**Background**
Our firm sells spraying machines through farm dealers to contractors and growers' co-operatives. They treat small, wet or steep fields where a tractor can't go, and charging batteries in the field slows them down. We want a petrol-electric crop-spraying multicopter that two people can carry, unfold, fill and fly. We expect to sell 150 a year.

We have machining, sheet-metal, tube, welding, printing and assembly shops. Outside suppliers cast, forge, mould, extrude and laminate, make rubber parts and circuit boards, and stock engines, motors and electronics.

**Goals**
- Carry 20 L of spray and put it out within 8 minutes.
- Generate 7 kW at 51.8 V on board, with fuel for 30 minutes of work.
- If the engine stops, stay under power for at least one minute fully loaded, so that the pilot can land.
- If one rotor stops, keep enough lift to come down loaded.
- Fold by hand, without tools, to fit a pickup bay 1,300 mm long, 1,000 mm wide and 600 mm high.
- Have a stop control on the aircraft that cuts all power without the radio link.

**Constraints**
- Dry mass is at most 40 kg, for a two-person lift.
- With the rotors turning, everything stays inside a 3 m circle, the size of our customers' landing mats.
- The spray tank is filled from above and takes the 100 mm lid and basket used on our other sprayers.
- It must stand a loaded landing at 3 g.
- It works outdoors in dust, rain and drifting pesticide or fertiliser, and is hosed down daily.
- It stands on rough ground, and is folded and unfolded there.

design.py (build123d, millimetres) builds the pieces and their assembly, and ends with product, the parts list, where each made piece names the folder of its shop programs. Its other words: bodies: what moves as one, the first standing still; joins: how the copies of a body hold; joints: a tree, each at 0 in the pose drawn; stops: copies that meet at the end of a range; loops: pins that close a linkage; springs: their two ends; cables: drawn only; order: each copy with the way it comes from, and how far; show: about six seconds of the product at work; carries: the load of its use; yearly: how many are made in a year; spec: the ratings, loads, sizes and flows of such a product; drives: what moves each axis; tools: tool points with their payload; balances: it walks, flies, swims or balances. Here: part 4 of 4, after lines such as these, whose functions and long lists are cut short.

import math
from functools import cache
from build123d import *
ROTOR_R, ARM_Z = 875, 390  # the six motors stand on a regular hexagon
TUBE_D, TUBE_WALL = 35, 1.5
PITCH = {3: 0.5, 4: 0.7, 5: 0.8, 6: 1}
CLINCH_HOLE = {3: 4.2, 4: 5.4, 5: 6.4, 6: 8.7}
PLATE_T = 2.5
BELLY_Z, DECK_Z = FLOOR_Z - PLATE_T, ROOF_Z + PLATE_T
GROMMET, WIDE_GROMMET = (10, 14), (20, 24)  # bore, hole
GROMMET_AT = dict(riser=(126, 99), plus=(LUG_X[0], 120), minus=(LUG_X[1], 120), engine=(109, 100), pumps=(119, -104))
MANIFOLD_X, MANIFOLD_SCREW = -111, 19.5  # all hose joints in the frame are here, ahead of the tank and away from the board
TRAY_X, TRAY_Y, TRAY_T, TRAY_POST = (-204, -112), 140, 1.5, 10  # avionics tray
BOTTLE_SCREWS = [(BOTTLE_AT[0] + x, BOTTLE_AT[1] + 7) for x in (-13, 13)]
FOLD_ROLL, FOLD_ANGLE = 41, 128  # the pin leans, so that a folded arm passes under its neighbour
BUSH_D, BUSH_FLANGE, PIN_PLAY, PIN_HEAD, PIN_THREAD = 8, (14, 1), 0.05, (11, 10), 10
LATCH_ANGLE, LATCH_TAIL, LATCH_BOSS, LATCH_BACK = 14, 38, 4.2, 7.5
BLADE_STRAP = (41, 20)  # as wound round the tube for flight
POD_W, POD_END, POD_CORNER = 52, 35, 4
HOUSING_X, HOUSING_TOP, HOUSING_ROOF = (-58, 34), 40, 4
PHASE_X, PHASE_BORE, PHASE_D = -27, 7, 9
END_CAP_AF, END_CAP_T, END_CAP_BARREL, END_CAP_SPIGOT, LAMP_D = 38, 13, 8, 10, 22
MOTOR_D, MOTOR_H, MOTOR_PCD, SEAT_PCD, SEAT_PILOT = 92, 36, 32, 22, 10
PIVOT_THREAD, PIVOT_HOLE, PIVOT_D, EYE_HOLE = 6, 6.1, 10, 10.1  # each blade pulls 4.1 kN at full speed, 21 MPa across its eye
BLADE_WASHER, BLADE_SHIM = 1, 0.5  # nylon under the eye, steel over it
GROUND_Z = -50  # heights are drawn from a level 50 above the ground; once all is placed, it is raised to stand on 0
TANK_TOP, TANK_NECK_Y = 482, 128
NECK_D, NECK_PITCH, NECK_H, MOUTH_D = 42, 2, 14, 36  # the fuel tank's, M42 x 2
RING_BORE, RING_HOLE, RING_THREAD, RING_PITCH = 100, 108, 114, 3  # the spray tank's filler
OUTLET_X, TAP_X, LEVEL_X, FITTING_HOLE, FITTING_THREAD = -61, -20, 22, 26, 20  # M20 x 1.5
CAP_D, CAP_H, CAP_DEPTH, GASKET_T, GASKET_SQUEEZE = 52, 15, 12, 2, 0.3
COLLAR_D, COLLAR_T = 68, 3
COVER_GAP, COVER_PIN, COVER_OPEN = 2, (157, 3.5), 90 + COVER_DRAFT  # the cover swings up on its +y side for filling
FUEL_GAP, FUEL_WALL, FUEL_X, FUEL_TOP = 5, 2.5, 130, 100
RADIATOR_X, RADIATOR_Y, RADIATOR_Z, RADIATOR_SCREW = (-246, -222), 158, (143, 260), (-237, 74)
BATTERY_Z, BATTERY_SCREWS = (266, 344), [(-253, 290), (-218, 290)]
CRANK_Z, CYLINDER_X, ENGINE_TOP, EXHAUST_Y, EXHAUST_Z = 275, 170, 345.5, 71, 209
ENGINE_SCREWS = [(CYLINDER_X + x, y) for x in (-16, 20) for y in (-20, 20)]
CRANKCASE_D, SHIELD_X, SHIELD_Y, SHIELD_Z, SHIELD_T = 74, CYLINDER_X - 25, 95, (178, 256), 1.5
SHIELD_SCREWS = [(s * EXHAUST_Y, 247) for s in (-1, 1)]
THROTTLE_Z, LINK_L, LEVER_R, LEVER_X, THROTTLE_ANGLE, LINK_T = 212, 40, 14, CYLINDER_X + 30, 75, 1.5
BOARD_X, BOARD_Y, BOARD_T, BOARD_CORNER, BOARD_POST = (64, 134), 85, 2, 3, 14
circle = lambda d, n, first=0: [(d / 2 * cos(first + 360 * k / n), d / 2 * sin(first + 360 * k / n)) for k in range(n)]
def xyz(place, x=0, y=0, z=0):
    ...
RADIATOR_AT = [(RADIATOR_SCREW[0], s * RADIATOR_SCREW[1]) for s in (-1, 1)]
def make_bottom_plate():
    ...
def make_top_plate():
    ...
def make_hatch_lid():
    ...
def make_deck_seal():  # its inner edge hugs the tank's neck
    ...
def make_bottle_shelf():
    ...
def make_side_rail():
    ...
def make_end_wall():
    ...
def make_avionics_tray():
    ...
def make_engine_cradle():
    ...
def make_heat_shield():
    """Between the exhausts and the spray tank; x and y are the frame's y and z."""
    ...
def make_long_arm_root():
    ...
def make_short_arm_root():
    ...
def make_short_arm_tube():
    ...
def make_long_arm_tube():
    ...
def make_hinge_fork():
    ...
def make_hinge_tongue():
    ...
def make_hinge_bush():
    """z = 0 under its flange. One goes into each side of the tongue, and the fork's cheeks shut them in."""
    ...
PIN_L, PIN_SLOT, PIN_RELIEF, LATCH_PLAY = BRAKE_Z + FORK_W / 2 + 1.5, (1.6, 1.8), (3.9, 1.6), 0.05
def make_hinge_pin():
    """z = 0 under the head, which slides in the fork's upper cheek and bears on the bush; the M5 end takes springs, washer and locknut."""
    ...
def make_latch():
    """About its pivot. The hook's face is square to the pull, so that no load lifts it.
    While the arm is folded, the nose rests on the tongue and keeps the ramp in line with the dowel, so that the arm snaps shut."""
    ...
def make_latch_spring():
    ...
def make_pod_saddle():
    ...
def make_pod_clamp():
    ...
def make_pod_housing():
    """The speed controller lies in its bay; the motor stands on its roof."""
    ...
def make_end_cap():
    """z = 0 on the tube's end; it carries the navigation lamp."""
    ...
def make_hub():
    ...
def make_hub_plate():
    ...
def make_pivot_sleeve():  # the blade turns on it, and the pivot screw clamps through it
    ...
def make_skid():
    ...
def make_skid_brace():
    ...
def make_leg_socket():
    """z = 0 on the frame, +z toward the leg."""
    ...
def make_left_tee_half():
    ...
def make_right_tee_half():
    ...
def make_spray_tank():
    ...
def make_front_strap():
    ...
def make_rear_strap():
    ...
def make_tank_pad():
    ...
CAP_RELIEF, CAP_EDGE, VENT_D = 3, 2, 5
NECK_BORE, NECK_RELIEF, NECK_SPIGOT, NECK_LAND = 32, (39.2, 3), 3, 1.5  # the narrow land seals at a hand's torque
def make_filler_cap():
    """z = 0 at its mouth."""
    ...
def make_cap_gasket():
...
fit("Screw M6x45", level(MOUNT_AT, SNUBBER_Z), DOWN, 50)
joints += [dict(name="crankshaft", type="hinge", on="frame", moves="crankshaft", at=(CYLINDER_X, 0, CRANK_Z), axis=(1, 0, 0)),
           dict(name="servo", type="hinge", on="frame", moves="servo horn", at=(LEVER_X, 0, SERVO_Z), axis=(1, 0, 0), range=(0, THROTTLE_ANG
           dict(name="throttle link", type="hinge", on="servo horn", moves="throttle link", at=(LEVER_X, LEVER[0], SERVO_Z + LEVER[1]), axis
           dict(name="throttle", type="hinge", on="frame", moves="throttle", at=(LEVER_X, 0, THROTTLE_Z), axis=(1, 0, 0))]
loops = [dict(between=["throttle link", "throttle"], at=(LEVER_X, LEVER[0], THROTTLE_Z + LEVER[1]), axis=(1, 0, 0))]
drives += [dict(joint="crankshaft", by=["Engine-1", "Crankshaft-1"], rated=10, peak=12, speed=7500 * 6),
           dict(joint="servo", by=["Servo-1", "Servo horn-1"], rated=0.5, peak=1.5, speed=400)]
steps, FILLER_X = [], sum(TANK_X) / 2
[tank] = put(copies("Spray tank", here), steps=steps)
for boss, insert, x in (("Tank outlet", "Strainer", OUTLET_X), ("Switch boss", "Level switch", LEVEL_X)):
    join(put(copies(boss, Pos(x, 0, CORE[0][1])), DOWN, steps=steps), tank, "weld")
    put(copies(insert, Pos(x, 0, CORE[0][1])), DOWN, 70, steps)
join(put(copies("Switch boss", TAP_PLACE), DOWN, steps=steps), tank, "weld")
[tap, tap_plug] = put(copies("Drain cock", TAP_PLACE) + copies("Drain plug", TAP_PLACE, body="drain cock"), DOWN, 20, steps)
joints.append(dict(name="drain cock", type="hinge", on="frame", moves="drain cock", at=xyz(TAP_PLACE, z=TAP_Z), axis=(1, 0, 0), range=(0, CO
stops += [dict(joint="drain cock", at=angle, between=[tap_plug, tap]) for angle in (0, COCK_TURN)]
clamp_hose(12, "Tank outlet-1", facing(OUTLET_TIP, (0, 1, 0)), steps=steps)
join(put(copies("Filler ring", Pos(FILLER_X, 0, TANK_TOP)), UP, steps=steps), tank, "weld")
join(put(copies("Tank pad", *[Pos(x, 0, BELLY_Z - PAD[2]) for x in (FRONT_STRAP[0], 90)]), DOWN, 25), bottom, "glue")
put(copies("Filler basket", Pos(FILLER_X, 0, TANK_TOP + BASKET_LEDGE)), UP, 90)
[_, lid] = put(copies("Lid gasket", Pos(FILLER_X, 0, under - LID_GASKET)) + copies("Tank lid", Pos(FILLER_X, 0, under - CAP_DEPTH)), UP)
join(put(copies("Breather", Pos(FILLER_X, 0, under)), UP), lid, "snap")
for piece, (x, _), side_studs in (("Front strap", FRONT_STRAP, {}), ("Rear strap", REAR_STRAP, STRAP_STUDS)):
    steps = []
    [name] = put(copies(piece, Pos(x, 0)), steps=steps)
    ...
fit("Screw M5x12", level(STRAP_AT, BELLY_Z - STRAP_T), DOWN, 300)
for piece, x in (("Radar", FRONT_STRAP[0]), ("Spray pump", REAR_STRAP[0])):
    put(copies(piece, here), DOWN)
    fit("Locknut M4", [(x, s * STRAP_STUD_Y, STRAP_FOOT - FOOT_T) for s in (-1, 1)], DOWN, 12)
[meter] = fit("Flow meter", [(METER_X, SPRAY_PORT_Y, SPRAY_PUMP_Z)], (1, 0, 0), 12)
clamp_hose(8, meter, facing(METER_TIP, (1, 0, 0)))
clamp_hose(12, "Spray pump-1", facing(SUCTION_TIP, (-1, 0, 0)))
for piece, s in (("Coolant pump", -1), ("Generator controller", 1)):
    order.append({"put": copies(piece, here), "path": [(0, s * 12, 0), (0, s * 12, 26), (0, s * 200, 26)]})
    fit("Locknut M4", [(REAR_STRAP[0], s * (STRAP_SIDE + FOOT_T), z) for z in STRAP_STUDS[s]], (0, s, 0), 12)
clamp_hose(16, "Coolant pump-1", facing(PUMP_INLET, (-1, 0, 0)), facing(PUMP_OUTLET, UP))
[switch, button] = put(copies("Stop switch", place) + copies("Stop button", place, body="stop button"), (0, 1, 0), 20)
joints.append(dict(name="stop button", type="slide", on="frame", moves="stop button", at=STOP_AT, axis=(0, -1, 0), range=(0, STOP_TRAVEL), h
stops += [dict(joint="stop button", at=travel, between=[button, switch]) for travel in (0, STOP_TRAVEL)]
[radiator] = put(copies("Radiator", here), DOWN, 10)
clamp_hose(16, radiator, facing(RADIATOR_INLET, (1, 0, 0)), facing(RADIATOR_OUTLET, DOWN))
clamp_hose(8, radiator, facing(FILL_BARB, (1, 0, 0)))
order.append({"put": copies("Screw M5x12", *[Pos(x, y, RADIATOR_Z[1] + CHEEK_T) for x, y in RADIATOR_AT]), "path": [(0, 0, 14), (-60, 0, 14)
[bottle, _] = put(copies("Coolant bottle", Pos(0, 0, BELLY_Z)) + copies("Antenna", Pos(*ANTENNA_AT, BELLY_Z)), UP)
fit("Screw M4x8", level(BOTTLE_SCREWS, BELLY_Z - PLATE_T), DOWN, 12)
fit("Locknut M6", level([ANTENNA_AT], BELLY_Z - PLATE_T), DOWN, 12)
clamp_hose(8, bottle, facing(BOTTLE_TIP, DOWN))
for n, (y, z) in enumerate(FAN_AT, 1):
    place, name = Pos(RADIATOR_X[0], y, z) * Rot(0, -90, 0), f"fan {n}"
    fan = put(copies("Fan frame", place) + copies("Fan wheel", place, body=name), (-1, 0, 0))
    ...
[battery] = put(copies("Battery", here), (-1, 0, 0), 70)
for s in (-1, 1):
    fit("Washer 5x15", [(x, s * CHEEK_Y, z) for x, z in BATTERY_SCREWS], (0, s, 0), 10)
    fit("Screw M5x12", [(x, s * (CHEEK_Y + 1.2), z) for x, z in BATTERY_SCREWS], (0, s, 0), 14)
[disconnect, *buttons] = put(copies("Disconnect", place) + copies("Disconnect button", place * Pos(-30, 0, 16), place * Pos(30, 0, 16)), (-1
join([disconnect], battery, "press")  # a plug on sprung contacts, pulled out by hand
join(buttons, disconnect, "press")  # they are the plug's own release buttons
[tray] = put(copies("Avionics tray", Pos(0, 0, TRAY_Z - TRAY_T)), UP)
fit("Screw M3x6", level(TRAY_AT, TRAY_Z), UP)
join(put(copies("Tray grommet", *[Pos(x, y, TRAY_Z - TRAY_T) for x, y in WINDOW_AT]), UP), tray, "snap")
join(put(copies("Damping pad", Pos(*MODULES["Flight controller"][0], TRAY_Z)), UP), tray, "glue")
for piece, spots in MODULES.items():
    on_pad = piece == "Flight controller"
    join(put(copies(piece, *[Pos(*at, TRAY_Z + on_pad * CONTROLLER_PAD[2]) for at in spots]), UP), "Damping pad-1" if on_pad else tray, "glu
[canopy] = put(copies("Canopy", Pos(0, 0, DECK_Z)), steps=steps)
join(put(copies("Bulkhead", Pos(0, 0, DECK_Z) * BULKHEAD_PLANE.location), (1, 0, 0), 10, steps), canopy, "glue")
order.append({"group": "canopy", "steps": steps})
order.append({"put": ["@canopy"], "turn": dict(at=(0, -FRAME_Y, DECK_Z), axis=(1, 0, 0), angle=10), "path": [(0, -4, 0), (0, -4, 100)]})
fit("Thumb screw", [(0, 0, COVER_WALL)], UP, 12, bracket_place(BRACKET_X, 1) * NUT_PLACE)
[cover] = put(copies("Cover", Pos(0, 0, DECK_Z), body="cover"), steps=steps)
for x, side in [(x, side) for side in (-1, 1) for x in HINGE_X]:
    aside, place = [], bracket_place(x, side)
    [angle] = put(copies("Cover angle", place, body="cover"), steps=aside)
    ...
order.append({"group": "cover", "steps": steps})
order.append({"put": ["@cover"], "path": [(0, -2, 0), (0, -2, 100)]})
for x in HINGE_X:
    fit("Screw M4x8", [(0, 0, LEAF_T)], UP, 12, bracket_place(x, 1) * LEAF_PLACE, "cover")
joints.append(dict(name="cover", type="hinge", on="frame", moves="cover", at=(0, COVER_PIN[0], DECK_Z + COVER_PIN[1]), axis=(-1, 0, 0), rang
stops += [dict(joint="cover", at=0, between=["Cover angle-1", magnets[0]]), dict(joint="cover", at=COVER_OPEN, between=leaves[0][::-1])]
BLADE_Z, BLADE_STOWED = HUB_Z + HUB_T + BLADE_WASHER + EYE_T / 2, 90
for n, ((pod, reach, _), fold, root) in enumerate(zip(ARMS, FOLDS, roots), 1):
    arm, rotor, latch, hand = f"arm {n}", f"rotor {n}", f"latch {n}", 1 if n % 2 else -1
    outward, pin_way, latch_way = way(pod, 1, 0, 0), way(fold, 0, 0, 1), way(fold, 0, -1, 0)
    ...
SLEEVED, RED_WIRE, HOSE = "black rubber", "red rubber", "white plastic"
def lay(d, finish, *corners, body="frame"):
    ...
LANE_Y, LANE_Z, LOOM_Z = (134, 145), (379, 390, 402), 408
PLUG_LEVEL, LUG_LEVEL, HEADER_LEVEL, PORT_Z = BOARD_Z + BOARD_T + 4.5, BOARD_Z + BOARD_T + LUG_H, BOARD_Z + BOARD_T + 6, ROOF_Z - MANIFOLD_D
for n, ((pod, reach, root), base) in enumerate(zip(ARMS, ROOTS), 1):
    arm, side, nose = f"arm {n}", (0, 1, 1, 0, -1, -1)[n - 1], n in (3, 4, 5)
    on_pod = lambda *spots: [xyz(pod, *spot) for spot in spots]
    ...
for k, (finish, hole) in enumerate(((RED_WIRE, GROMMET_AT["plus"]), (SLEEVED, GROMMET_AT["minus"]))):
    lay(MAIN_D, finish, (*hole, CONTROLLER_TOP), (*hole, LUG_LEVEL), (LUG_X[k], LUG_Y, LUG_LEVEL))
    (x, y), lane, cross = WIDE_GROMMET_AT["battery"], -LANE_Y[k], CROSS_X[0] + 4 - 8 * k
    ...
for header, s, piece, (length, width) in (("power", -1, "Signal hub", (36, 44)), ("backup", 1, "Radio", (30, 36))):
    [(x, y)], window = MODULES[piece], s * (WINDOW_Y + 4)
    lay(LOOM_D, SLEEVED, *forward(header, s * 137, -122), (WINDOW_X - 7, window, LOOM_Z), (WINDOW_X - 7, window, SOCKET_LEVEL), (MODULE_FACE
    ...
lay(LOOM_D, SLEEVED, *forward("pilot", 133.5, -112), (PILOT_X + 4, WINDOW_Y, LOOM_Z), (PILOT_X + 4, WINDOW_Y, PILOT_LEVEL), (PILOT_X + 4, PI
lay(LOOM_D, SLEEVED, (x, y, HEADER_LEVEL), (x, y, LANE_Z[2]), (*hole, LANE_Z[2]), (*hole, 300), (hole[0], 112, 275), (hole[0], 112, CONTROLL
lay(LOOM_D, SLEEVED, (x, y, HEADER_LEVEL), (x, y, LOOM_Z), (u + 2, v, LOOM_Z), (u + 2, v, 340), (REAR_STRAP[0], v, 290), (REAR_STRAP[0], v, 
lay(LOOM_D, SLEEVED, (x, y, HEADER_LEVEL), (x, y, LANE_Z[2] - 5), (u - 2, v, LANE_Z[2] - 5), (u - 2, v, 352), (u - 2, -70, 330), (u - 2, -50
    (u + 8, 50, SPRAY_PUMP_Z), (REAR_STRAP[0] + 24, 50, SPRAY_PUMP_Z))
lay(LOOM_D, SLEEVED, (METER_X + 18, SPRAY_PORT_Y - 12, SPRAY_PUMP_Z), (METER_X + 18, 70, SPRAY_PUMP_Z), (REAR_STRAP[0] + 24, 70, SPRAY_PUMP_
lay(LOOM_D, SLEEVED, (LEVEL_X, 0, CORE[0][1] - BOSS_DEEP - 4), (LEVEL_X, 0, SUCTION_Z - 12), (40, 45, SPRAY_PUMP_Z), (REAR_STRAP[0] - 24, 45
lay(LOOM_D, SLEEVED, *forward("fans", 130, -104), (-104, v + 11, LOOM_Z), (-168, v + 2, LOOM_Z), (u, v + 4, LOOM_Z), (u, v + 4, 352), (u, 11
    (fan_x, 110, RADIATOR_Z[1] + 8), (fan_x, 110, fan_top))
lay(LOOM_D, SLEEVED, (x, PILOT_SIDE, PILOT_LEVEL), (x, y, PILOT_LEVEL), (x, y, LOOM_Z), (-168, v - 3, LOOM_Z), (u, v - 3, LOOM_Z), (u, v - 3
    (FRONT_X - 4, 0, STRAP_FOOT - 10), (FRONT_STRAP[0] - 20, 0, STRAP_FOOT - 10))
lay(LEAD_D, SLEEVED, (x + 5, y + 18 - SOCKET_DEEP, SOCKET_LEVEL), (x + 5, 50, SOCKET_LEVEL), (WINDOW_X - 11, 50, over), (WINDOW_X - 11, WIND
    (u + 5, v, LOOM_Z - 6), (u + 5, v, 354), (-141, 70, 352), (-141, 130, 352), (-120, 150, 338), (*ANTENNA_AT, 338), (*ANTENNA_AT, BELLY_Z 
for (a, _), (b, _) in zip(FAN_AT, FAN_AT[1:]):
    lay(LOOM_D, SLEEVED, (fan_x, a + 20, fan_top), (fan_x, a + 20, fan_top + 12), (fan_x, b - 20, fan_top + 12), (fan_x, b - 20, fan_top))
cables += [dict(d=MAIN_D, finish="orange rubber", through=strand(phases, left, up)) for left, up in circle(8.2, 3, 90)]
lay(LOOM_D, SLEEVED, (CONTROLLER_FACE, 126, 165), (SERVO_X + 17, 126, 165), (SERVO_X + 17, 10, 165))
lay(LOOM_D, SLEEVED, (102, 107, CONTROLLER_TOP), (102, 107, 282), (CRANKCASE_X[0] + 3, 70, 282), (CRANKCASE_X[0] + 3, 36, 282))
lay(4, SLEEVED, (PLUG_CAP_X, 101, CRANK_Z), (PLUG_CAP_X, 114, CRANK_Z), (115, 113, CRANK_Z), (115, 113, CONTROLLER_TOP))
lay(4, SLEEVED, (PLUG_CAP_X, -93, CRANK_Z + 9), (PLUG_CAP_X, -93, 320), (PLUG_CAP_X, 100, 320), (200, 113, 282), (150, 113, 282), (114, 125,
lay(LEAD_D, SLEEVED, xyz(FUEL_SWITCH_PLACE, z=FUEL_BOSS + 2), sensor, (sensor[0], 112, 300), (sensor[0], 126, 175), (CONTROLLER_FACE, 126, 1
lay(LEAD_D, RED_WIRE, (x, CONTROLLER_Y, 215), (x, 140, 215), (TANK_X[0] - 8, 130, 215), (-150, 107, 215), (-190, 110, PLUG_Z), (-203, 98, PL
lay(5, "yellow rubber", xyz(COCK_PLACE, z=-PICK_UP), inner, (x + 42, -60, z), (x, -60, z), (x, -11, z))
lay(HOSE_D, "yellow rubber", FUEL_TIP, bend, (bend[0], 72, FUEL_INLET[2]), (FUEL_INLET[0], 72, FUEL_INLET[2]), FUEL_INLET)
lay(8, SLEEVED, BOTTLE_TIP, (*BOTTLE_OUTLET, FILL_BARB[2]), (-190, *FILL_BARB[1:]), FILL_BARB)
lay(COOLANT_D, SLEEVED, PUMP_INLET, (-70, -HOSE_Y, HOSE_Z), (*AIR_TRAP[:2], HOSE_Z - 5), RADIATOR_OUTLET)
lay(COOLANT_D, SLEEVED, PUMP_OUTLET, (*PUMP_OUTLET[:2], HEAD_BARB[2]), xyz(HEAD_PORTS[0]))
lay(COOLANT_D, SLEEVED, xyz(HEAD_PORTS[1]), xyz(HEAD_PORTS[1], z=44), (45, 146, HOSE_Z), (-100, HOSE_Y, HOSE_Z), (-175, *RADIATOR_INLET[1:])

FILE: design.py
lay(12, HOSE, OUTLET_TIP, (OUTLET_X, SPRAY_PORT_Y, SUCTION_Z), SUCTION_TIP)
riser = GROMMET_AT["riser"]
lay(8, HOSE, METER_TIP, (METER_X + 70, SPRAY_PORT_Y, SPRAY_PUMP_Z), (METER_X + 70, SPRAY_PORT_Y, 112), (*riser, 160), (*riser, PORT_Z),
    *level([(100, LANE_Y[1]), (-142, LANE_Y[1]), (-142, 2 * MANIFOLD_PITCH), (MANIFOLD_X - 4, 2 * MANIFOLD_PITCH)], PORT_Z))

# Everything is raised to stand on the ground
raised = lambda at: (at[0], at[1], at[2] - GROUND_Z)
for spots in PLACES.values():
    spots[:] = [Pos(0, 0, -GROUND_Z) * place for place in spots]
for pivot in joints + loops + [step["turn"] for step in order if "turn" in step]:
    pivot["at"] = raised(pivot["at"])
for end in [spring[key] for spring in springs for key in ("from", "to")]:
    end[1] = raised(end[1])
for cable in cables:
    cable["through"] = [[body, raised(at), direction] for body, at, direction in cable["through"]]

each = lambda piece, shape: [place * shape for place in PLACES[piece]]

if __name__ == "__main__":
    assembly = Compound(children=[
        *each("Bottom plate", make_bottom_plate()),  # Bottom plate
        *each("Top plate", make_top_plate()),  # Top plate
        *each("Hatch lid", make_hatch_lid()),  # Hatch lid
        *each("Deck seal", make_deck_seal()),  # Deck seal
        *each("Bottle shelf", make_bottle_shelf()),  # Bottle shelf
        *each("Side rail", make_side_rail()),  # Side rail
        *each("End wall", make_end_wall()),  # End wall
        *each("Long arm root", make_long_arm_root()),  # Long arm root
        *each("Short arm root", make_short_arm_root()),  # Short arm root
        *each("Hinge fork", make_hinge_fork()),  # Hinge fork
        *each("Hinge tongue", make_hinge_tongue()),  # Hinge tongue
        *each("Hinge bush", make_hinge_bush()),  # Hinge bush
        *each("Hinge pin", make_hinge_pin()),  # Hinge pin
        *each("Latch", make_latch()),  # Latch
        *each("Latch spring", make_latch_spring()),  # Latch spring
        *each("Short arm tube", make_short_arm_tube()),  # Short arm tube
        *each("Long arm tube", make_long_arm_tube()),  # Long arm tube
        *each("Pod saddle", make_pod_saddle()),  # Pod saddle
        *each("Pod clamp", make_pod_clamp()),  # Pod clamp
        *each("Pod housing", make_pod_housing()),  # Pod housing
        *each("End cap", make_end_cap()),  # End cap
        *each("Hub", make_hub()),  # Hub
        *each("Hub plate", make_hub_plate()),  # Hub plate
        *each("Pivot sleeve", make_pivot_sleeve()),  # Pivot sleeve
        *each("Skid", make_skid()),  # Skid
        *each("Skid brace", make_skid_brace()),  # Skid brace
        *each("Leg socket", make_leg_socket()),  # Leg socket
        *each("Left tee half", make_left_tee_half()),  # Left tee half
        *each("Right tee half", make_right_tee_half()),  # Right tee half
        *each("Spray tank", make_spray_tank()),  # Spray tank
        *each("Fuel tank", make_fuel_tank()),  # Fuel tank
        *each("Filler cap", make_filler_cap()),  # Filler cap
        *each("Cap gasket", make_cap_gasket()),  # Cap gasket
        *each("Filler neck", make_filler_neck()),  # Filler neck
        *each("Front strap", make_front_strap()),  # Front strap
        *each("Rear strap", make_rear_strap()),  # Rear strap
        *each("Tank pad", make_tank_pad()),  # Tank pad
        *each("Canopy", make_canopy()),  # Canopy
        *each("Bulkhead", make_bulkhead()),  # Bulkhead
        *each("Cover", make_cover()),  # Cover
        *each("Cover bracket", make_cover_bracket()),  # Cover bracket
        *each("Cover angle", make_cover_angle()),  # Cover angle
        *each("Left cheek", make_left_cheek()),  # Left cheek
        *each("Right cheek", make_right_cheek()),  # Right cheek
        *each("Engine cradle", make_engine_cradle()),  # Engine cradle
        *each("Heat shield", make_heat_shield()),  # Heat shield
        *each("Throttle link", make_throttle_link()),  # Throttle link
        *each("Avionics tray", make_avionics_tray()),  # Avionics tray
        *each("Damping pad", make_damping_pad()),  # Damping pad
        *each("Distribution board", make_distribution_board()),  # Distribution board
        *each("Motor base", make_motor_base()),  # Motor base
        *each("Motor stator", make_motor_stator()),  # Motor stator
        *each("Motor winding", make_motor_winding()),  # Motor winding
        *each("Motor bearing", ring(BEARING[1], BEARING[0], BEARING[2])),  # Motor bearing
        *each("Motor bell", make_motor_bell()),  # Motor bell
        *each("Motor magnets", make_motor_magnets()),  # Motor magnets
        *each("Speed controller", make_speed_controller()),  # Speed controller
        *each("CCW blade", make_ccw_blade()),  # CCW blade
        *each("CW blade", make_cw_blade()),  # CW blade
        *each("Lamp", make_lamp()),  # Lamp
        *each("Nozzle", make_nozzle()),  # Nozzle
        *each("Nozzle tip", make_nozzle_tip()),  # Nozzle tip
        *each("Engine", make_engine()),  # Engine
        *each("Crankshaft", make_crankshaft()),  # Crankshaft
        *each("Throttle", make_throttle()),  # Throttle
        *each("Air filter", make_air_filter()),  # Air filter
        *each("Plug cap", make_plug_cap()),  # Plug cap
        *each("Header", make_header()),  # Header
        *each("Silencer", make_silencer()),  # Silencer
        *each("Servo", make_servo()),  # Servo
        *each("Servo horn", make_servo_horn()),  # Servo horn
        *each("Generator controller", make_generator_controller()),  # Generator controller
        *each("Stop switch", make_stop_switch()),  # Stop switch
        *each("Stop button", make_stop_button()),  # Stop button
        *each("Coolant pump", make_coolant_pump()),  # Coolant pump
        *each("Radiator", make_radiator()),  # Radiator
        *each("Coolant bottle", make_coolant_bottle()),  # Coolant bottle
        *each("Fan frame", make_fan_frame()),  # Fan frame
        *each("Fan wheel", make_fan_wheel()),  # Fan wheel
        *each("Fan guard", make_fan_guard()),  # Fan guard
        *each("Engine mount", make_engine_mount()),  # Engine mount
        *each("Mount sleeve", make_mount_sleeve()),  # Mount sleeve
        *each("Battery", make_battery()),  # Battery
        *each("Disconnect", make_disconnect()),  # Disconnect
        *each("Disconnect button", ring(12, 0, 6)),  # Disconnect button
        *each("Spray pump", make_spray_pump()),  # Spray pump
        *each("Flow meter", make_flow_meter()),  # Flow meter
        *each("Manifold", make_manifold()),  # Manifold
        *each("Tank outlet", make_tank_outlet()),  # Tank outlet
        *each("Strainer", make_strainer()),  # Strainer
        *each("Switch boss", make_switch_boss()),  # Switch boss
        *each("Level switch", make_level_switch()),  # Level switch
        *each("Drain cock", make_drain_cock()),  # Drain cock
        *each("Drain plug", make_drain_plug()),  # Drain plug
        *each("Filler ring", make_filler_ring()),  # Filler ring
        *each("Filler basket", make_filler_basket()),  # Filler basket
        *each("Tank lid", make_tank_lid()),  # Tank lid
        *each("Lid gasket", ring(RING_THREAD, RING_BORE - 2, LID_GASKET)),  # Lid gasket
        *each("Fuel outlet", make_fuel_outlet()),  # Fuel outlet
        *each("Fuel cock", make_fuel_cock()),  # Fuel cock
        *each("Cock plug", make_cock_plug()),  # Cock plug
        *each("Clunk", make_clunk()),  # Clunk
        *each("Fuel switch", make_fuel_switch()),  # Fuel switch
        *each("Tank nut", make_tank_nut()),  # Tank nut
        *each("Radar", make_radar()),  # Radar
        *each("Flight controller", case(44, 70, 20)),  # Flight controller
        *each("Power module", case(36, 44, 15)),  # Power module
        *each("Signal hub", case(36, 44, 13)),  # Signal hub
        *each("Radio", case(30, 36, 14)),  # Radio
        *each("Antenna", make_antenna()),  # Antenna
        *each("GNSS receiver", make_gnss_receiver()),  # GNSS receiver
        *each("Grommet", grommet(*GROMMET)),  # Grommet
        *each("Wide grommet", grommet(*WIDE_GROMMET)),  # Wide grommet
        *each("Phase grommet", grommet(PHASE_BORE, PHASE_D, HOUSING_ROOF)),  # Phase grommet
        *each("Deck grommet", window_grommet(PLATE_T)),  # Deck grommet
        *each("Tray grommet", window_grommet(TRAY_T)),  # Tray grommet
        *each("Deck plug", make_deck_plug()),  # Deck plug
        *each("Terminal boot", make_terminal_boot()),  # Terminal boot
        *each("Breather", make_breather()),  # Breather
        *each("Hose clamp 6", hose_clamp(6)),  # Hose clamp 6
        *each("Hose clamp 8", hose_clamp(8)),  # Hose clamp 8
        *each("Hose clamp 12", hose_clamp(12)),  # Hose clamp 12
        *each("Hose clamp 16", hose_clamp(16)),  # Hose clamp 16
        *each("Cable sleeve", make_cable_sleeve()),  # Cable sleeve
        *each("Thumb screw", make_thumb_screw()),  # Thumb screw
        *each("Peg", make_peg()),  # Peg
        *each("Deck leaf", make_deck_leaf()),  # Deck leaf
        *each("Cover leaf", make_cover_leaf()),  # Cover leaf
        *each("Magnet", make_magnet()),  # Magnet
        *each("Blade strap", ring(BLADE_STRAP[0], TUBE_D, BLADE_STRAP[1])),  # Blade strap
        *each("Link clip", make_link_clip()),  # Link clip
        *each("Dowel", make_dowel()),  # Dowel
        *each("Blade washer", ring(20, 10.5, BLADE_WASHER)),  # Blade washer
        *each("Blade shim", ring(16, EYE_HOLE, BLADE_SHIM)),  # Blade shim
        *each("Disc spring", make_disc_spring()),  # Disc spring
        *each("Hinge spring", make_hinge_spring()),  # Hinge spring
        *each("Washer M5", ring(10, 5.3, 1)),  # Washer M5
        *each("Washer 5x15", ring(15, 5.3, 1.2)),  # Washer 5x15
        *each("Board post", ring(CLINCH_HOLE[3], 3, BOARD_POST)),  # Board post
        *each("Tray post", ring(CLINCH_HOLE[3], 3, TRAY_POST)),  # Tray post
        *each("Stud M4x12", ring(4, 0, 12)),  # Stud M4x12
        *each("Clinch nut M3", clinch_nut(3)),  # Clinch nut M3
        *each("Clinch nut M4", clinch_nut(4)),  # Clinch nut M4
        *each("Clinch nut M5", clinch_nut(5)),  # Clinch nut M5
        *each("Clinch nut M6", clinch_nut(6)),  # Clinch nut M6
        *each("Locknut M4", locknut(4)),  # Locknut M4
        *each("Locknut M5", locknut(5)),  # Locknut M5
        *each("Locknut M6", locknut(6)),  # Locknut M6
        *each("Screw M3x6", button_screw(3, 6)),  # Screw M3x6
        *each("Screw M3x8", button_screw(3, 8)),  # Screw M3x8
        *each("Tapping screw", make_tapping_screw()),  # Tapping screw
        *each("Screw M4x8", button_screw(4, 8)),  # Screw M4x8
        *each("Screw M4x10", button_screw(4, 10)),  # Screw M4x10
        *each("Screw M4x16", cap_screw(4, 16)),  # Screw M4x16
        *each("Screw M4x35", button_screw(4, 35)),  # Screw M4x35
        *each("Screw M4x55", cap_screw(4, 55)),  # Screw M4x55
        *each("Screw M5x12", button_screw(5, 12)),  # Screw M5x12
        *each("Screw M5x60", button_screw(5, 60)),  # Screw M5x60
        *each("Screw M6x16", button_screw(6, 16)),  # Screw M6x16
        *each("Screw M6x25", button_screw(6, 25)),  # Screw M6x25
        *each("Screw M6x45", button_screw(6, 45)),  # Screw M6x45
    ])

PALE, CHAMPAGNE, BRONZE, BLACK, RED = "#e6dfcb paint", "#d2bba4 anodised", "#9a7b62 anodised", "#1c1c1e anodised", "#d2202a plastic"
MOTOR = "outer-rotor brushless motor 8118, 100 KV, 14S, 3.5 kW, NdFeB N38SH"
GENERATOR = "generator set: 130 cc liquid-cooled two-stroke twin with brushless starter-generator motor, 51.8 V 7 kW"
NOZZLE = "spray nozzle 110-015: flanged holder with drip stop, and quarter-turn cap with tip and 100-mesh strainer"
MOUNT, HINGE, LID = "two-part rubber mount 20 with sleeve and snubbing washer", "torque hinge 24, 0.35 N m, with stop", "sprayer's tank lid 100 with gasket"
TAP = "drain cock M20 x 1.5 with barb 12, friction plug and FKM seals"
COCK, STOP = "fuel cock M10 x 1 with barb 6 and friction plug", "latching emergency stop switch 16 with detent, two break contacts"
SERVO, COOLING_FAN, DISCONNECT = "standard servo 6 V, 1.5 N m", "fan with brushless motor, 80 x 25, 48 V 24 W", "anti-spark battery disconnect 60 V 200 A"


def made(piece, material, finish, **more):
    return {piece: dict(folder=piece.lower().replace(" ", "_"), material=material, finish=finish, **more)}


def bought(piece, name, finish=None, material=None, grams=None, threads=None):
    given = dict(bought=name, finish=finish, material=material, grams=grams, threads=threads)
    return {piece: {key: value for key, value in given.items() if value}}


def thread(d, start, end, male=False, pitch=None):
    return {"male": male, "d": d, "pitch": pitch or PITCH[d], "from": start, "to": end}


def tapped(d, spots, z0, z1):
    return [thread(d, (x, y, z0), (x, y, z1)) for x, y in spots]


SHEET, PLATE, STRONG, CASTING = "aluminium 5052-H32", "aluminium 6061-T6", "aluminium 7075-T6", "aluminium A356"
pieces = [
    made("Bottom plate", PLATE, PALE),
    made("Top plate", PLATE, BLACK),
    made("Hatch lid", SHEET, BLACK),
    made("Deck seal", "rubber NBR", "black rubber"),
    made("Bottle shelf", PLATE, BLACK),
    made("Side rail", SHEET, BLACK),
    made("End wall", SHEET, PALE),
    made("Long arm root", CASTING, "#242426 paint"),
    made("Short arm root", CASTING, "#242426 paint"),
    made("Hinge fork", PLATE, CHAMPAGNE),
    made("Hinge tongue", PLATE, CHAMPAGNE),
    made("Hinge bush", "phenolic laminate", "#7a5636 plastic"),
    made("Hinge pin", "stainless steel 420", "stainless steel", threads=[thread(5, (0, 0, -PIN_L - PIN_THREAD), (0, 0, -PIN_L - PIN_RELIEF[1]), True)]),
    made("Latch", STRONG, CHAMPAGNE),
    made("Latch spring", "stainless steel 304", "stainless steel"),
    made("Short arm tube", STRONG, BLACK),
    made("Long arm tube", STRONG, BLACK),
    made("Pod saddle", PLATE, CHAMPAGNE),
    made("Pod clamp", PLATE, PALE),
    made("Pod housing", PLATE, PALE),
    made("End cap", PLATE, CHAMPAGNE),
    made("Hub", STRONG, PALE),
    made("Hub plate", STRONG, PALE),
    made("Pivot sleeve", "stainless steel 303", "stainless steel"),
    made("Skid", PLATE, BRONZE),
    made("Skid brace", PLATE, BRONZE),
    made("Leg socket", PLATE, BRONZE),
    made("Left tee half", "PA12", "#9a7b62 plastic"),
    made("Right tee half", "PA12", "#9a7b62 plastic"),
    made("Spray tank", "HDPE", "#dcdad0 plastic"),
    made("Fuel tank", "HDPE", RED),
    made("Filler cap", "acetal (POM)", "white plastic", threads=[thread(NECK_D, (0, 0, 0), (0, 0, CAP_DEPTH - CAP_RELIEF), False, NECK_PITCH)]),
    made("Cap gasket", "rubber NBR", "black rubber"),
    made("Filler neck", "HDPE", "white plastic", threads=[thread(NECK_D, (0, 0, NECK_H - 1), (0, 0, COLLAR_T + NECK_RELIEF[1]), True, NECK_PITCH)]),
    made("Front strap", SHEET, PALE),
    made("Rear strap", SHEET, BLACK),
    made("Tank pad", "foam", "black foam"),
    made("Canopy", "ASA", RED),
    made("Bulkhead", "ASA", RED),
    made("Cover", "ASA", "#f6f5ee plastic"),
    made("Cover bracket", SHEET, "aluminium"),
    made("Cover angle", "steel DC01", "zinc steel"),
    made("Left cheek", SHEET, "#55534f paint"),
    made("Right cheek", SHEET, "#55534f paint"),
    made("Engine cradle", PLATE, "aluminium"),
    made("Heat shield", SHEET, "aluminium"),
    made("Throttle link", "stainless steel 304", "stainless steel"),
    made("Avionics tray", SHEET, BLACK),
    made("Damping pad", "foam", "grey foam"),
    made("Distribution board", "FR4", "green plastic"),
    bought("Motor base", MOTOR, PALE, PLATE, 105, tapped(4, circle(MOTOR_PCD, 4, 45), 0, 8.5)),
    bought("Motor stator", MOTOR, "steel", "electrical steel NO20", 260),
    bought("Motor winding", MOTOR, "copper", "copper winding", 115),
    bought("Motor bearing", MOTOR, "steel", "bearing steel 100Cr6", 11),
    bought("Motor bell", MOTOR, PALE, PLATE, 150, tapped(4, circle(SEAT_PCD, 4, 45), MOTOR_H, 25)),
    bought("Motor magnets", MOTOR, "nickel", "steel C45", 130),
    bought("Speed controller", "varnished speed controller 51.8 V 80 A on a heat spreader, with current limit, CAN and lamp outlet", "black plastic", None, 95),
    bought("CCW blade", "folding propeller blade 33 x 11 in, carbon nylon, counterclockwise", "#3c3c40 plastic", "PA6-GF30", 95),
    bought("CW blade", "folding propeller blade 33 x 11 in, carbon nylon, clockwise", "#3c3c40 plastic", "PA6-GF30", 95),
    bought("Lamp", "navigation lamp, LED 12 V 1 W", "#a8705c plastic", "PC", 8),
    bought("Nozzle", NOZZLE, "#d8d0bc plastic", "acetal (POM)", 9),
    bought("Nozzle tip", NOZZLE, "#d8d0bc plastic", "acetal (POM)", 4),
    bought("Engine", GENERATOR, "#b9b2a6 paint", "aluminium A356", 4300, tapped(6, ENGINE_SCREWS, ENGINE_TOP, ENGINE_TOP - 15) + [thread(3, (SERVO_X, y, z), (SERVO_X + 4, y, z)) for y, z in SERVO_SCREWS]
           + [thread(4, (SHIELD_X, y, z), (SHIELD_X + 10, y, z)) for y, z in SHIELD_SCREWS]),
    bought("Crankshaft", GENERATOR, "steel", "alloy steel 42CrMo4", 1900),
    bought("Throttle", GENERATOR, "brass", "brass C360", 15),
    bought("Air filter", GENERATOR, "black foam", "PP", 40),
    bought("Plug cap", GENERATOR, "black rubber", "bakelite", 45),
    bought("Header", GENERATOR, "#9a7b62 paint", "stainless steel 304", 95),
    bought("Silencer", GENERATOR, "#1c1c1e paint", "stainless steel 304", 130),
    bought("Servo", SERVO, "black plastic", "PA6-GF30", 56),
    bought("Servo horn", SERVO, "aluminium", PLATE, 4),
    bought("Generator controller", "generator controller 51.8 V 150 A with starter, ignition and governor", BLACK, PLATE, 750, [thread(STOP_THREAD, STOP_AT, (STOP_AT[0], CONTROLLER_Y - 15, STOP_AT[2]), False, 1)]),
    bought("Stop switch", STOP, "yellow plastic", "PA6-GF30", 12, [thread(STOP_THREAD, (0, 0, -12), (0, 0, 0), True, 1)]),
    bought("Stop button", STOP, "red plastic", "PA6-GF30", 5),
    bought("Coolant pump", "brushless coolant pump 48 V 20 W", "black plastic", "PPS-GF40", 260),
    bought("Radiator", "radiator 316 x 117 x 24 with air trap", PALE, PLATE, 1250, tapped(5, RADIATOR_AT, RADIATOR_Z[1], RADIATOR_Z[1] - 13) + [thread(4, (RADIATOR_X[0], y + a, z + b), (RADIATOR_X[0] + FAN_THREAD, y + a, z + b)) for y, z in FAN_AT for a, b in FAN_SCREWS]),
    bought("Coolant bottle", "coolant bottle 50 ml with pressure cap and two M4 inserts", "#b8b6ae plastic", "PP", 30, tapped(4, BOTTLE_SCREWS, 0, 8)),
    bought("Fan frame", COOLING_FAN, "black plastic", "PBT-GF30", 75),
    bought("Fan wheel", COOLING_FAN, "black plastic", "PBT-GF30", 35),
    bought("Fan guard", "wire finger guard 80", "#1c1c1e paint", "mild steel S235", 9),
    bought("Engine mount", MOUNT, "black rubber", "rubber CR", 5),
    bought("Mount sleeve", MOUNT, "zinc steel", "mild steel S235", 14),
    bought("Battery", "lithium-ion battery 14S 51.8 V 5500 mAh 30C with protection board, output switch, fuse and thermistor", PALE, None, 2000, [thread(5, (x, s * BATTERY_Y, z), (x, s * (BATTERY_Y - 12), z)) for x, z in BATTERY_SCREWS for s in (-1, 1)]),
    bought("Disconnect", DISCONNECT, "#1478e6 plastic", "PA6-GF30", 70),
    bought("Disconnect button", DISCONNECT, "red plastic", "PA6-GF30", 2),
    bought("Spray pump", "brushless diaphragm pump 48 V 60 W, 8 L/min, with driver", "black plastic", "PP-GF30", 390, [thread(12, (METER_X, SPRAY_PORT_Y, SPRAY_PUMP_Z), (METER_X - 12, SPRAY_PORT_Y, SPRAY_PUMP_Z), False, 1)]),
    bought("Flow meter", "flow meter 5 V, 0.5 to 10 L/min", "black plastic", "acetal (POM)", 30, [thread(12, (0, 0, -9), (0, 0, 0), True, 1)]),
    bought("Manifold", "push-in manifold, 8 to 6 x 6", "black plastic", "PBT-GF30", 32, tapped(4, [(0, -MANIFOLD_SCREW), (0, MANIFOLD_SCREW)], 0, -7)),
    bought("Tank outlet", "spin-weld filter body M20 x 1.5 with barb 12", "white plastic", "HDPE", 14, [thread(FITTING_THREAD, (0, 0, -OUTLET_DEEP), (0, 0, 8 - OUTLET_DEEP), False, 1.5)]),
    bought("Strainer", "screw-in 80-mesh strainer M20 x 1.5 with FKM seal", "yellow plastic", "PP", 10, [thread(FITTING_THREAD, (0, 0, 6 - OUTLET_DEEP), (0, 0, -OUTLET_DEEP), True, 1.5)]),
    bought("Switch boss", "spin-weld boss M20 x 1.5", "white plastic", "HDPE", 6, [thread(FITTING_THREAD, (0, 0, -BOSS_DEEP), (0, 0, 0), False, 1.5)]),
    bought("Drain cock", TAP, "white plastic", "PP", 8, [thread(FITTING_THREAD, (0, 0, -2), (0, 0, -BOSS_DEEP), True, 1.5)]),
    bought("Drain plug", TAP, "red plastic", "acetal (POM)", 5),
    bought("Level switch", "float switch 5 V, M20 x 1.5 with FKM seal", "white plastic", "PP", 10, [thread(FITTING_THREAD, (0, 0, -2), (0, 0, -BOSS_DEEP), True, 1.5)]),

    bought("Filler ring", "spin-weld ring for a sprayer's tank lid 100", "white plastic", "HDPE", 44, [thread(RING_THREAD, (0, 0, NECK_H), (0, 0, COLLAR_T), True, RING_PITCH)]),
    bought("Filler basket", "basket strainer 100, 32 mesh", "blue plastic", "PP", 32),
    bought("Tank lid", LID, "black plastic", "PP", 50, [thread(RING_THREAD, (0, 0, 0), (0, 0, CAP_DEPTH), False, RING_PITCH)]),
    bought("Lid gasket", LID, "black foam", "foam", 1),
    bought("Fuel outlet", "spin-weld boss M10 x 1 with inner barb 6", "white plastic", "HDPE", 2, [thread(COCK_THREAD, (0, 0, FUEL_BOSS), (0, 0, -4), False, 1)]),
    bought("Fuel cock", COCK, "brass", "brass C360", 32, [thread(COCK_THREAD, (0, 0, -2), (0, 0, FUEL_BOSS), True, 1)]),
    bought("Cock plug", COCK, "brass", "brass C360", 8),
    bought("Clunk", "felt fuel filter with sinker", "white felt", None, 12),
    bought("Fuel switch", "spin-weld float switch for petrol, 5 V", "white plastic", "HDPE", 8),
    bought("Tank nut", "spin-weld boss with blind M5 insert", "white plastic", "HDPE", 5, tapped(5, [(0, 0)], 0, 14)),
    bought("Radar", "terrain radar 24 GHz, 12 V 2 W", "white plastic", "PC", 45),
    bought("Flight controller", "flight controller with three inertial units and two supply inputs, 12 V 3 W", "#303236 paint", PLATE, 90),
    bought("Power module", "power module, converter 51.8 V to 12 V, 60 W, fused", BLACK, PLATE, 45),
    bought("Signal hub", "CAN hub with converter 12 V to 5 V, twelve ports", "black plastic", "ABS", 35),
    bought("Radio", "radio and video link 12 V 4 W", "black plastic", "ABS", 45),
    bought("Antenna", "whip antenna 2.4 GHz on an M6 stud", "black rubber", None, 12, [thread(6, (0, 0, -ANTENNA_STUD), (0, 0, 0), True)]),
    bought("GNSS receiver", "RTK GNSS receiver for two-antenna heading, 5 V 1 W", "black plastic", "ABS", 30),
    bought("Grommet", "grommet 10 in 14", "black rubber", "rubber NBR", 1),
    bought("Wide grommet", "grommet 20 in 24", "black rubber", "rubber NBR", 1.5),
    bought("Phase grommet", "grommet 7 in 9", "black rubber", "rubber NBR", 0.4),
    bought("Deck grommet", "oval grommet 34 x 20 for 2.5 sheet", "black rubber", "rubber NBR", 1.5),
    bought("Tray grommet", "oval grommet 34 x 20 for 1.5 sheet", "black rubber", "rubber NBR", 1.3),
    bought("Deck plug", "blanking grommet 84 x 32 for 2.5 sheet", "black rubber", "rubber NBR", 8),
    bought("Terminal boot", "insulating boot for an M6 power terminal", "black rubber", "silicone", 2.5),
    bought("Breather", "snap-in two-way tank vent 5, relieving at 5 kPa", "white rubber", "rubber FKM", 0.2),
    bought("Hose clamp 6", "spring hose clamp 6", "stainless steel", "stainless spring steel 301", 0.8),
    bought("Hose clamp 8", "spring hose clamp 8", "stainless steel", "stainless spring steel 301", 1),
    bought("Hose clamp 12", "spring hose clamp 12", "stainless steel", "stainless spring steel 301", 1.4),
    bought("Hose clamp 16", "spring hose clamp 16", "stainless steel", "stainless spring steel 301", 1.8),
    bought("Cable sleeve", "cable sleeve 24 in 28", "black rubber", "rubber NBR", 1.6),
    bought("Thumb screw", "nylon thumb screw M4 x 8", "white plastic", "PA6", 1, [thread(4, (0, 0, -8), (0, 0, 0), True)]),
    bought("Peg", "ISO7380 M4x8", "stainless steel"),
    bought("Deck leaf", HINGE, "stainless steel", "stainless steel 304", 12),
    bought("Cover leaf", HINGE, "stainless steel", "stainless steel 304", 8),
    bought("Magnet", "ferrite pot magnet 16 x 5 with counterbore, 18 N", "nickel", "mild steel S235", 6),
    bought("Blade strap", "hook-and-loop strap 20 x 450", "black fabric", "fabric", 4),
    bought("Link clip", "DIN6799 2.3"),
    bought("Dowel", "hardened dowel pin ISO 8734, 4 m6 x 18", "stainless steel", "stainless steel 420", 1.8),
    bought("Blade washer", "nylon thrust washer 20 x 10.5 x 1", "white plastic", "PA6", 0.3),
    bought("Blade shim", "shim ring DIN 988, 10 x 16 x 0.5", "stainless steel", "stainless steel 304", 0.5),
    bought("Disc spring", "disc spring DIN 2093 C20, 20 x 10.2 x 0.5", "stainless steel", "stainless spring steel 301", 0.9),
    bought("Hinge spring", "disc spring DIN 2093 A12.5, 12.5 x 6.2 x 0.7", "stainless steel", "stainless spring steel 301", 0.5),
    bought("Washer M5", "ISO7089 M5"),
    bought("Washer 5x15", "large washer ISO 7093 M5", "zinc steel", "mild steel S235", 1.5),
    bought("Board post", f"STANDOFF M3x{BOARD_POST}"),
    bought("Tray post", f"STANDOFF M3x{TRAY_POST}"),
    bought("Stud M4x12", "STUD M4x12"),
    bought("Clinch nut M3", "CLINCH M3"),
    bought("Clinch nut M4", "CLINCH M4"),
    bought("Clinch nut M5", "CLINCH M5"),
    bought("Clinch nut M6", "CLINCH M6"),
    bought("Locknut M4", "ISO10511 M4"),
    bought("Locknut M5", "ISO7040 M5"),
    bought("Locknut M6", "ISO7040 M6"),
    bought("Screw M3x6", "ISO7380 M3x6", "stainless steel"),
    bought("Screw M3x8", "ISO7380 M3x8", "stainless steel"),
    bought("Tapping screw", "TAPPING 3.5x13", "stainless steel"),
    bought("Screw M4x8", "ISO7380 M4x8", "stainless steel"),
    bought("Screw M4x10", "ISO7380 M4x10", "stainless steel"),
    bought("Screw M4x16", "ISO4762 M4x16", "stainless steel"),
    bought("Screw M4x35", "ISO7380 M4x35", "stainless steel"),
    bought("Screw M4x55", "ISO4762 M4x55", "stainless steel"),
    bought("Screw M5x12", "ISO7380 M5x12", "stainless steel"),
    bought("Screw M5x60", "ISO7380 M5x60", "stainless steel"),
    bought("Screw M6x16", "ISO7380 M6x16", "stainless steel"),
    bought("Screw M6x25", "ISO7380 M6x25", "stainless steel"),
    bought("Screw M6x45", "ISO7380 M6x45", "stainless steel"),
]
numbers = range(1, 7)
spin = lambda turns: {f"rotor {n}": 360 * turns for n in numbers} | {"crankshaft": 720 * turns} | {f"fan {n}": 1080 * turns for n in (1, 2, 3)}

product = {
    "name": "Hybrid 20 L crop-spraying hexacopter",
    "yearly": 150,
    "pieces": {name: piece for entry in pieces for name, piece in entry.items()},
    "bodies": bodies, "joins": joins, "joints": joints, "stops": stops, "loops": loops, "springs": springs, "drives": drives, "cables": cables, "order": order,
    "tools": [{"on": tank, "at": raised((-35, 0, 280)), "payload_kg": 20}],
    "carries": [{"on": [tank], "newtons": 200}],
    "balances": True,
    "show": [
        {"move": {"servo": THROTTLE_ANGLE} | spin(1), "seconds": 1},
        {"move": spin(6), "seconds": 2, "steady": True},
        {"move": {"servo": 0} | spin(7), "seconds": 0.8},
        {"move": {f"blade {n}{letter}": s * BLADE_STOWED for n in numbers for letter, s in (("a", 1), ("b", -1))} | {f"latch {n}": LATCH_ANGLE for n in numbers} | {"cover": COVER_OPEN}, "seconds": 1},
        {"move": {f"fold {n}": FOLD_ANGLE for n in numbers} | {"cover": 0, "fuel cock": COCK_TURN}, "seconds": 2}],
    "spec": {
        "grams": 34000,  # 57 kg at take-off, less 20 kg of liquid and about 3 kg of fuel (the tank holds 3.6 L, 2.7 kg)
        "size": [2 * (ROTOR_R + POD_END + END_CAP_T + 2), None, None],
        "volts": 51.8, "watts": 7000,
        "loads": [{"on": "Motor bell-1", "newtons": 190, "way": UP}],  # a rotor's 170 N at 60 A, and a gust
        "flows": [{"of": "water", "bar": 0, "in": raised((FILLER_X, 0, TANK_TOP)), "out": raised((OUTLET_X, OUTLET_BARB - 2, SUCTION_Z)), "bore": 3},
                  {"of": "petrol", "bar": 0, "in": raised((FUEL_X, 0, DECK_Z + FUEL_SEAT)), "out": raised(xyz(COCK_PLACE, COCK_BARB - 2, 0, COCK_AT[1])), "open": {"fuel cock": 0}, "shut": {"fuel cock": COCK_TURN}, "bore": 2}]},
}
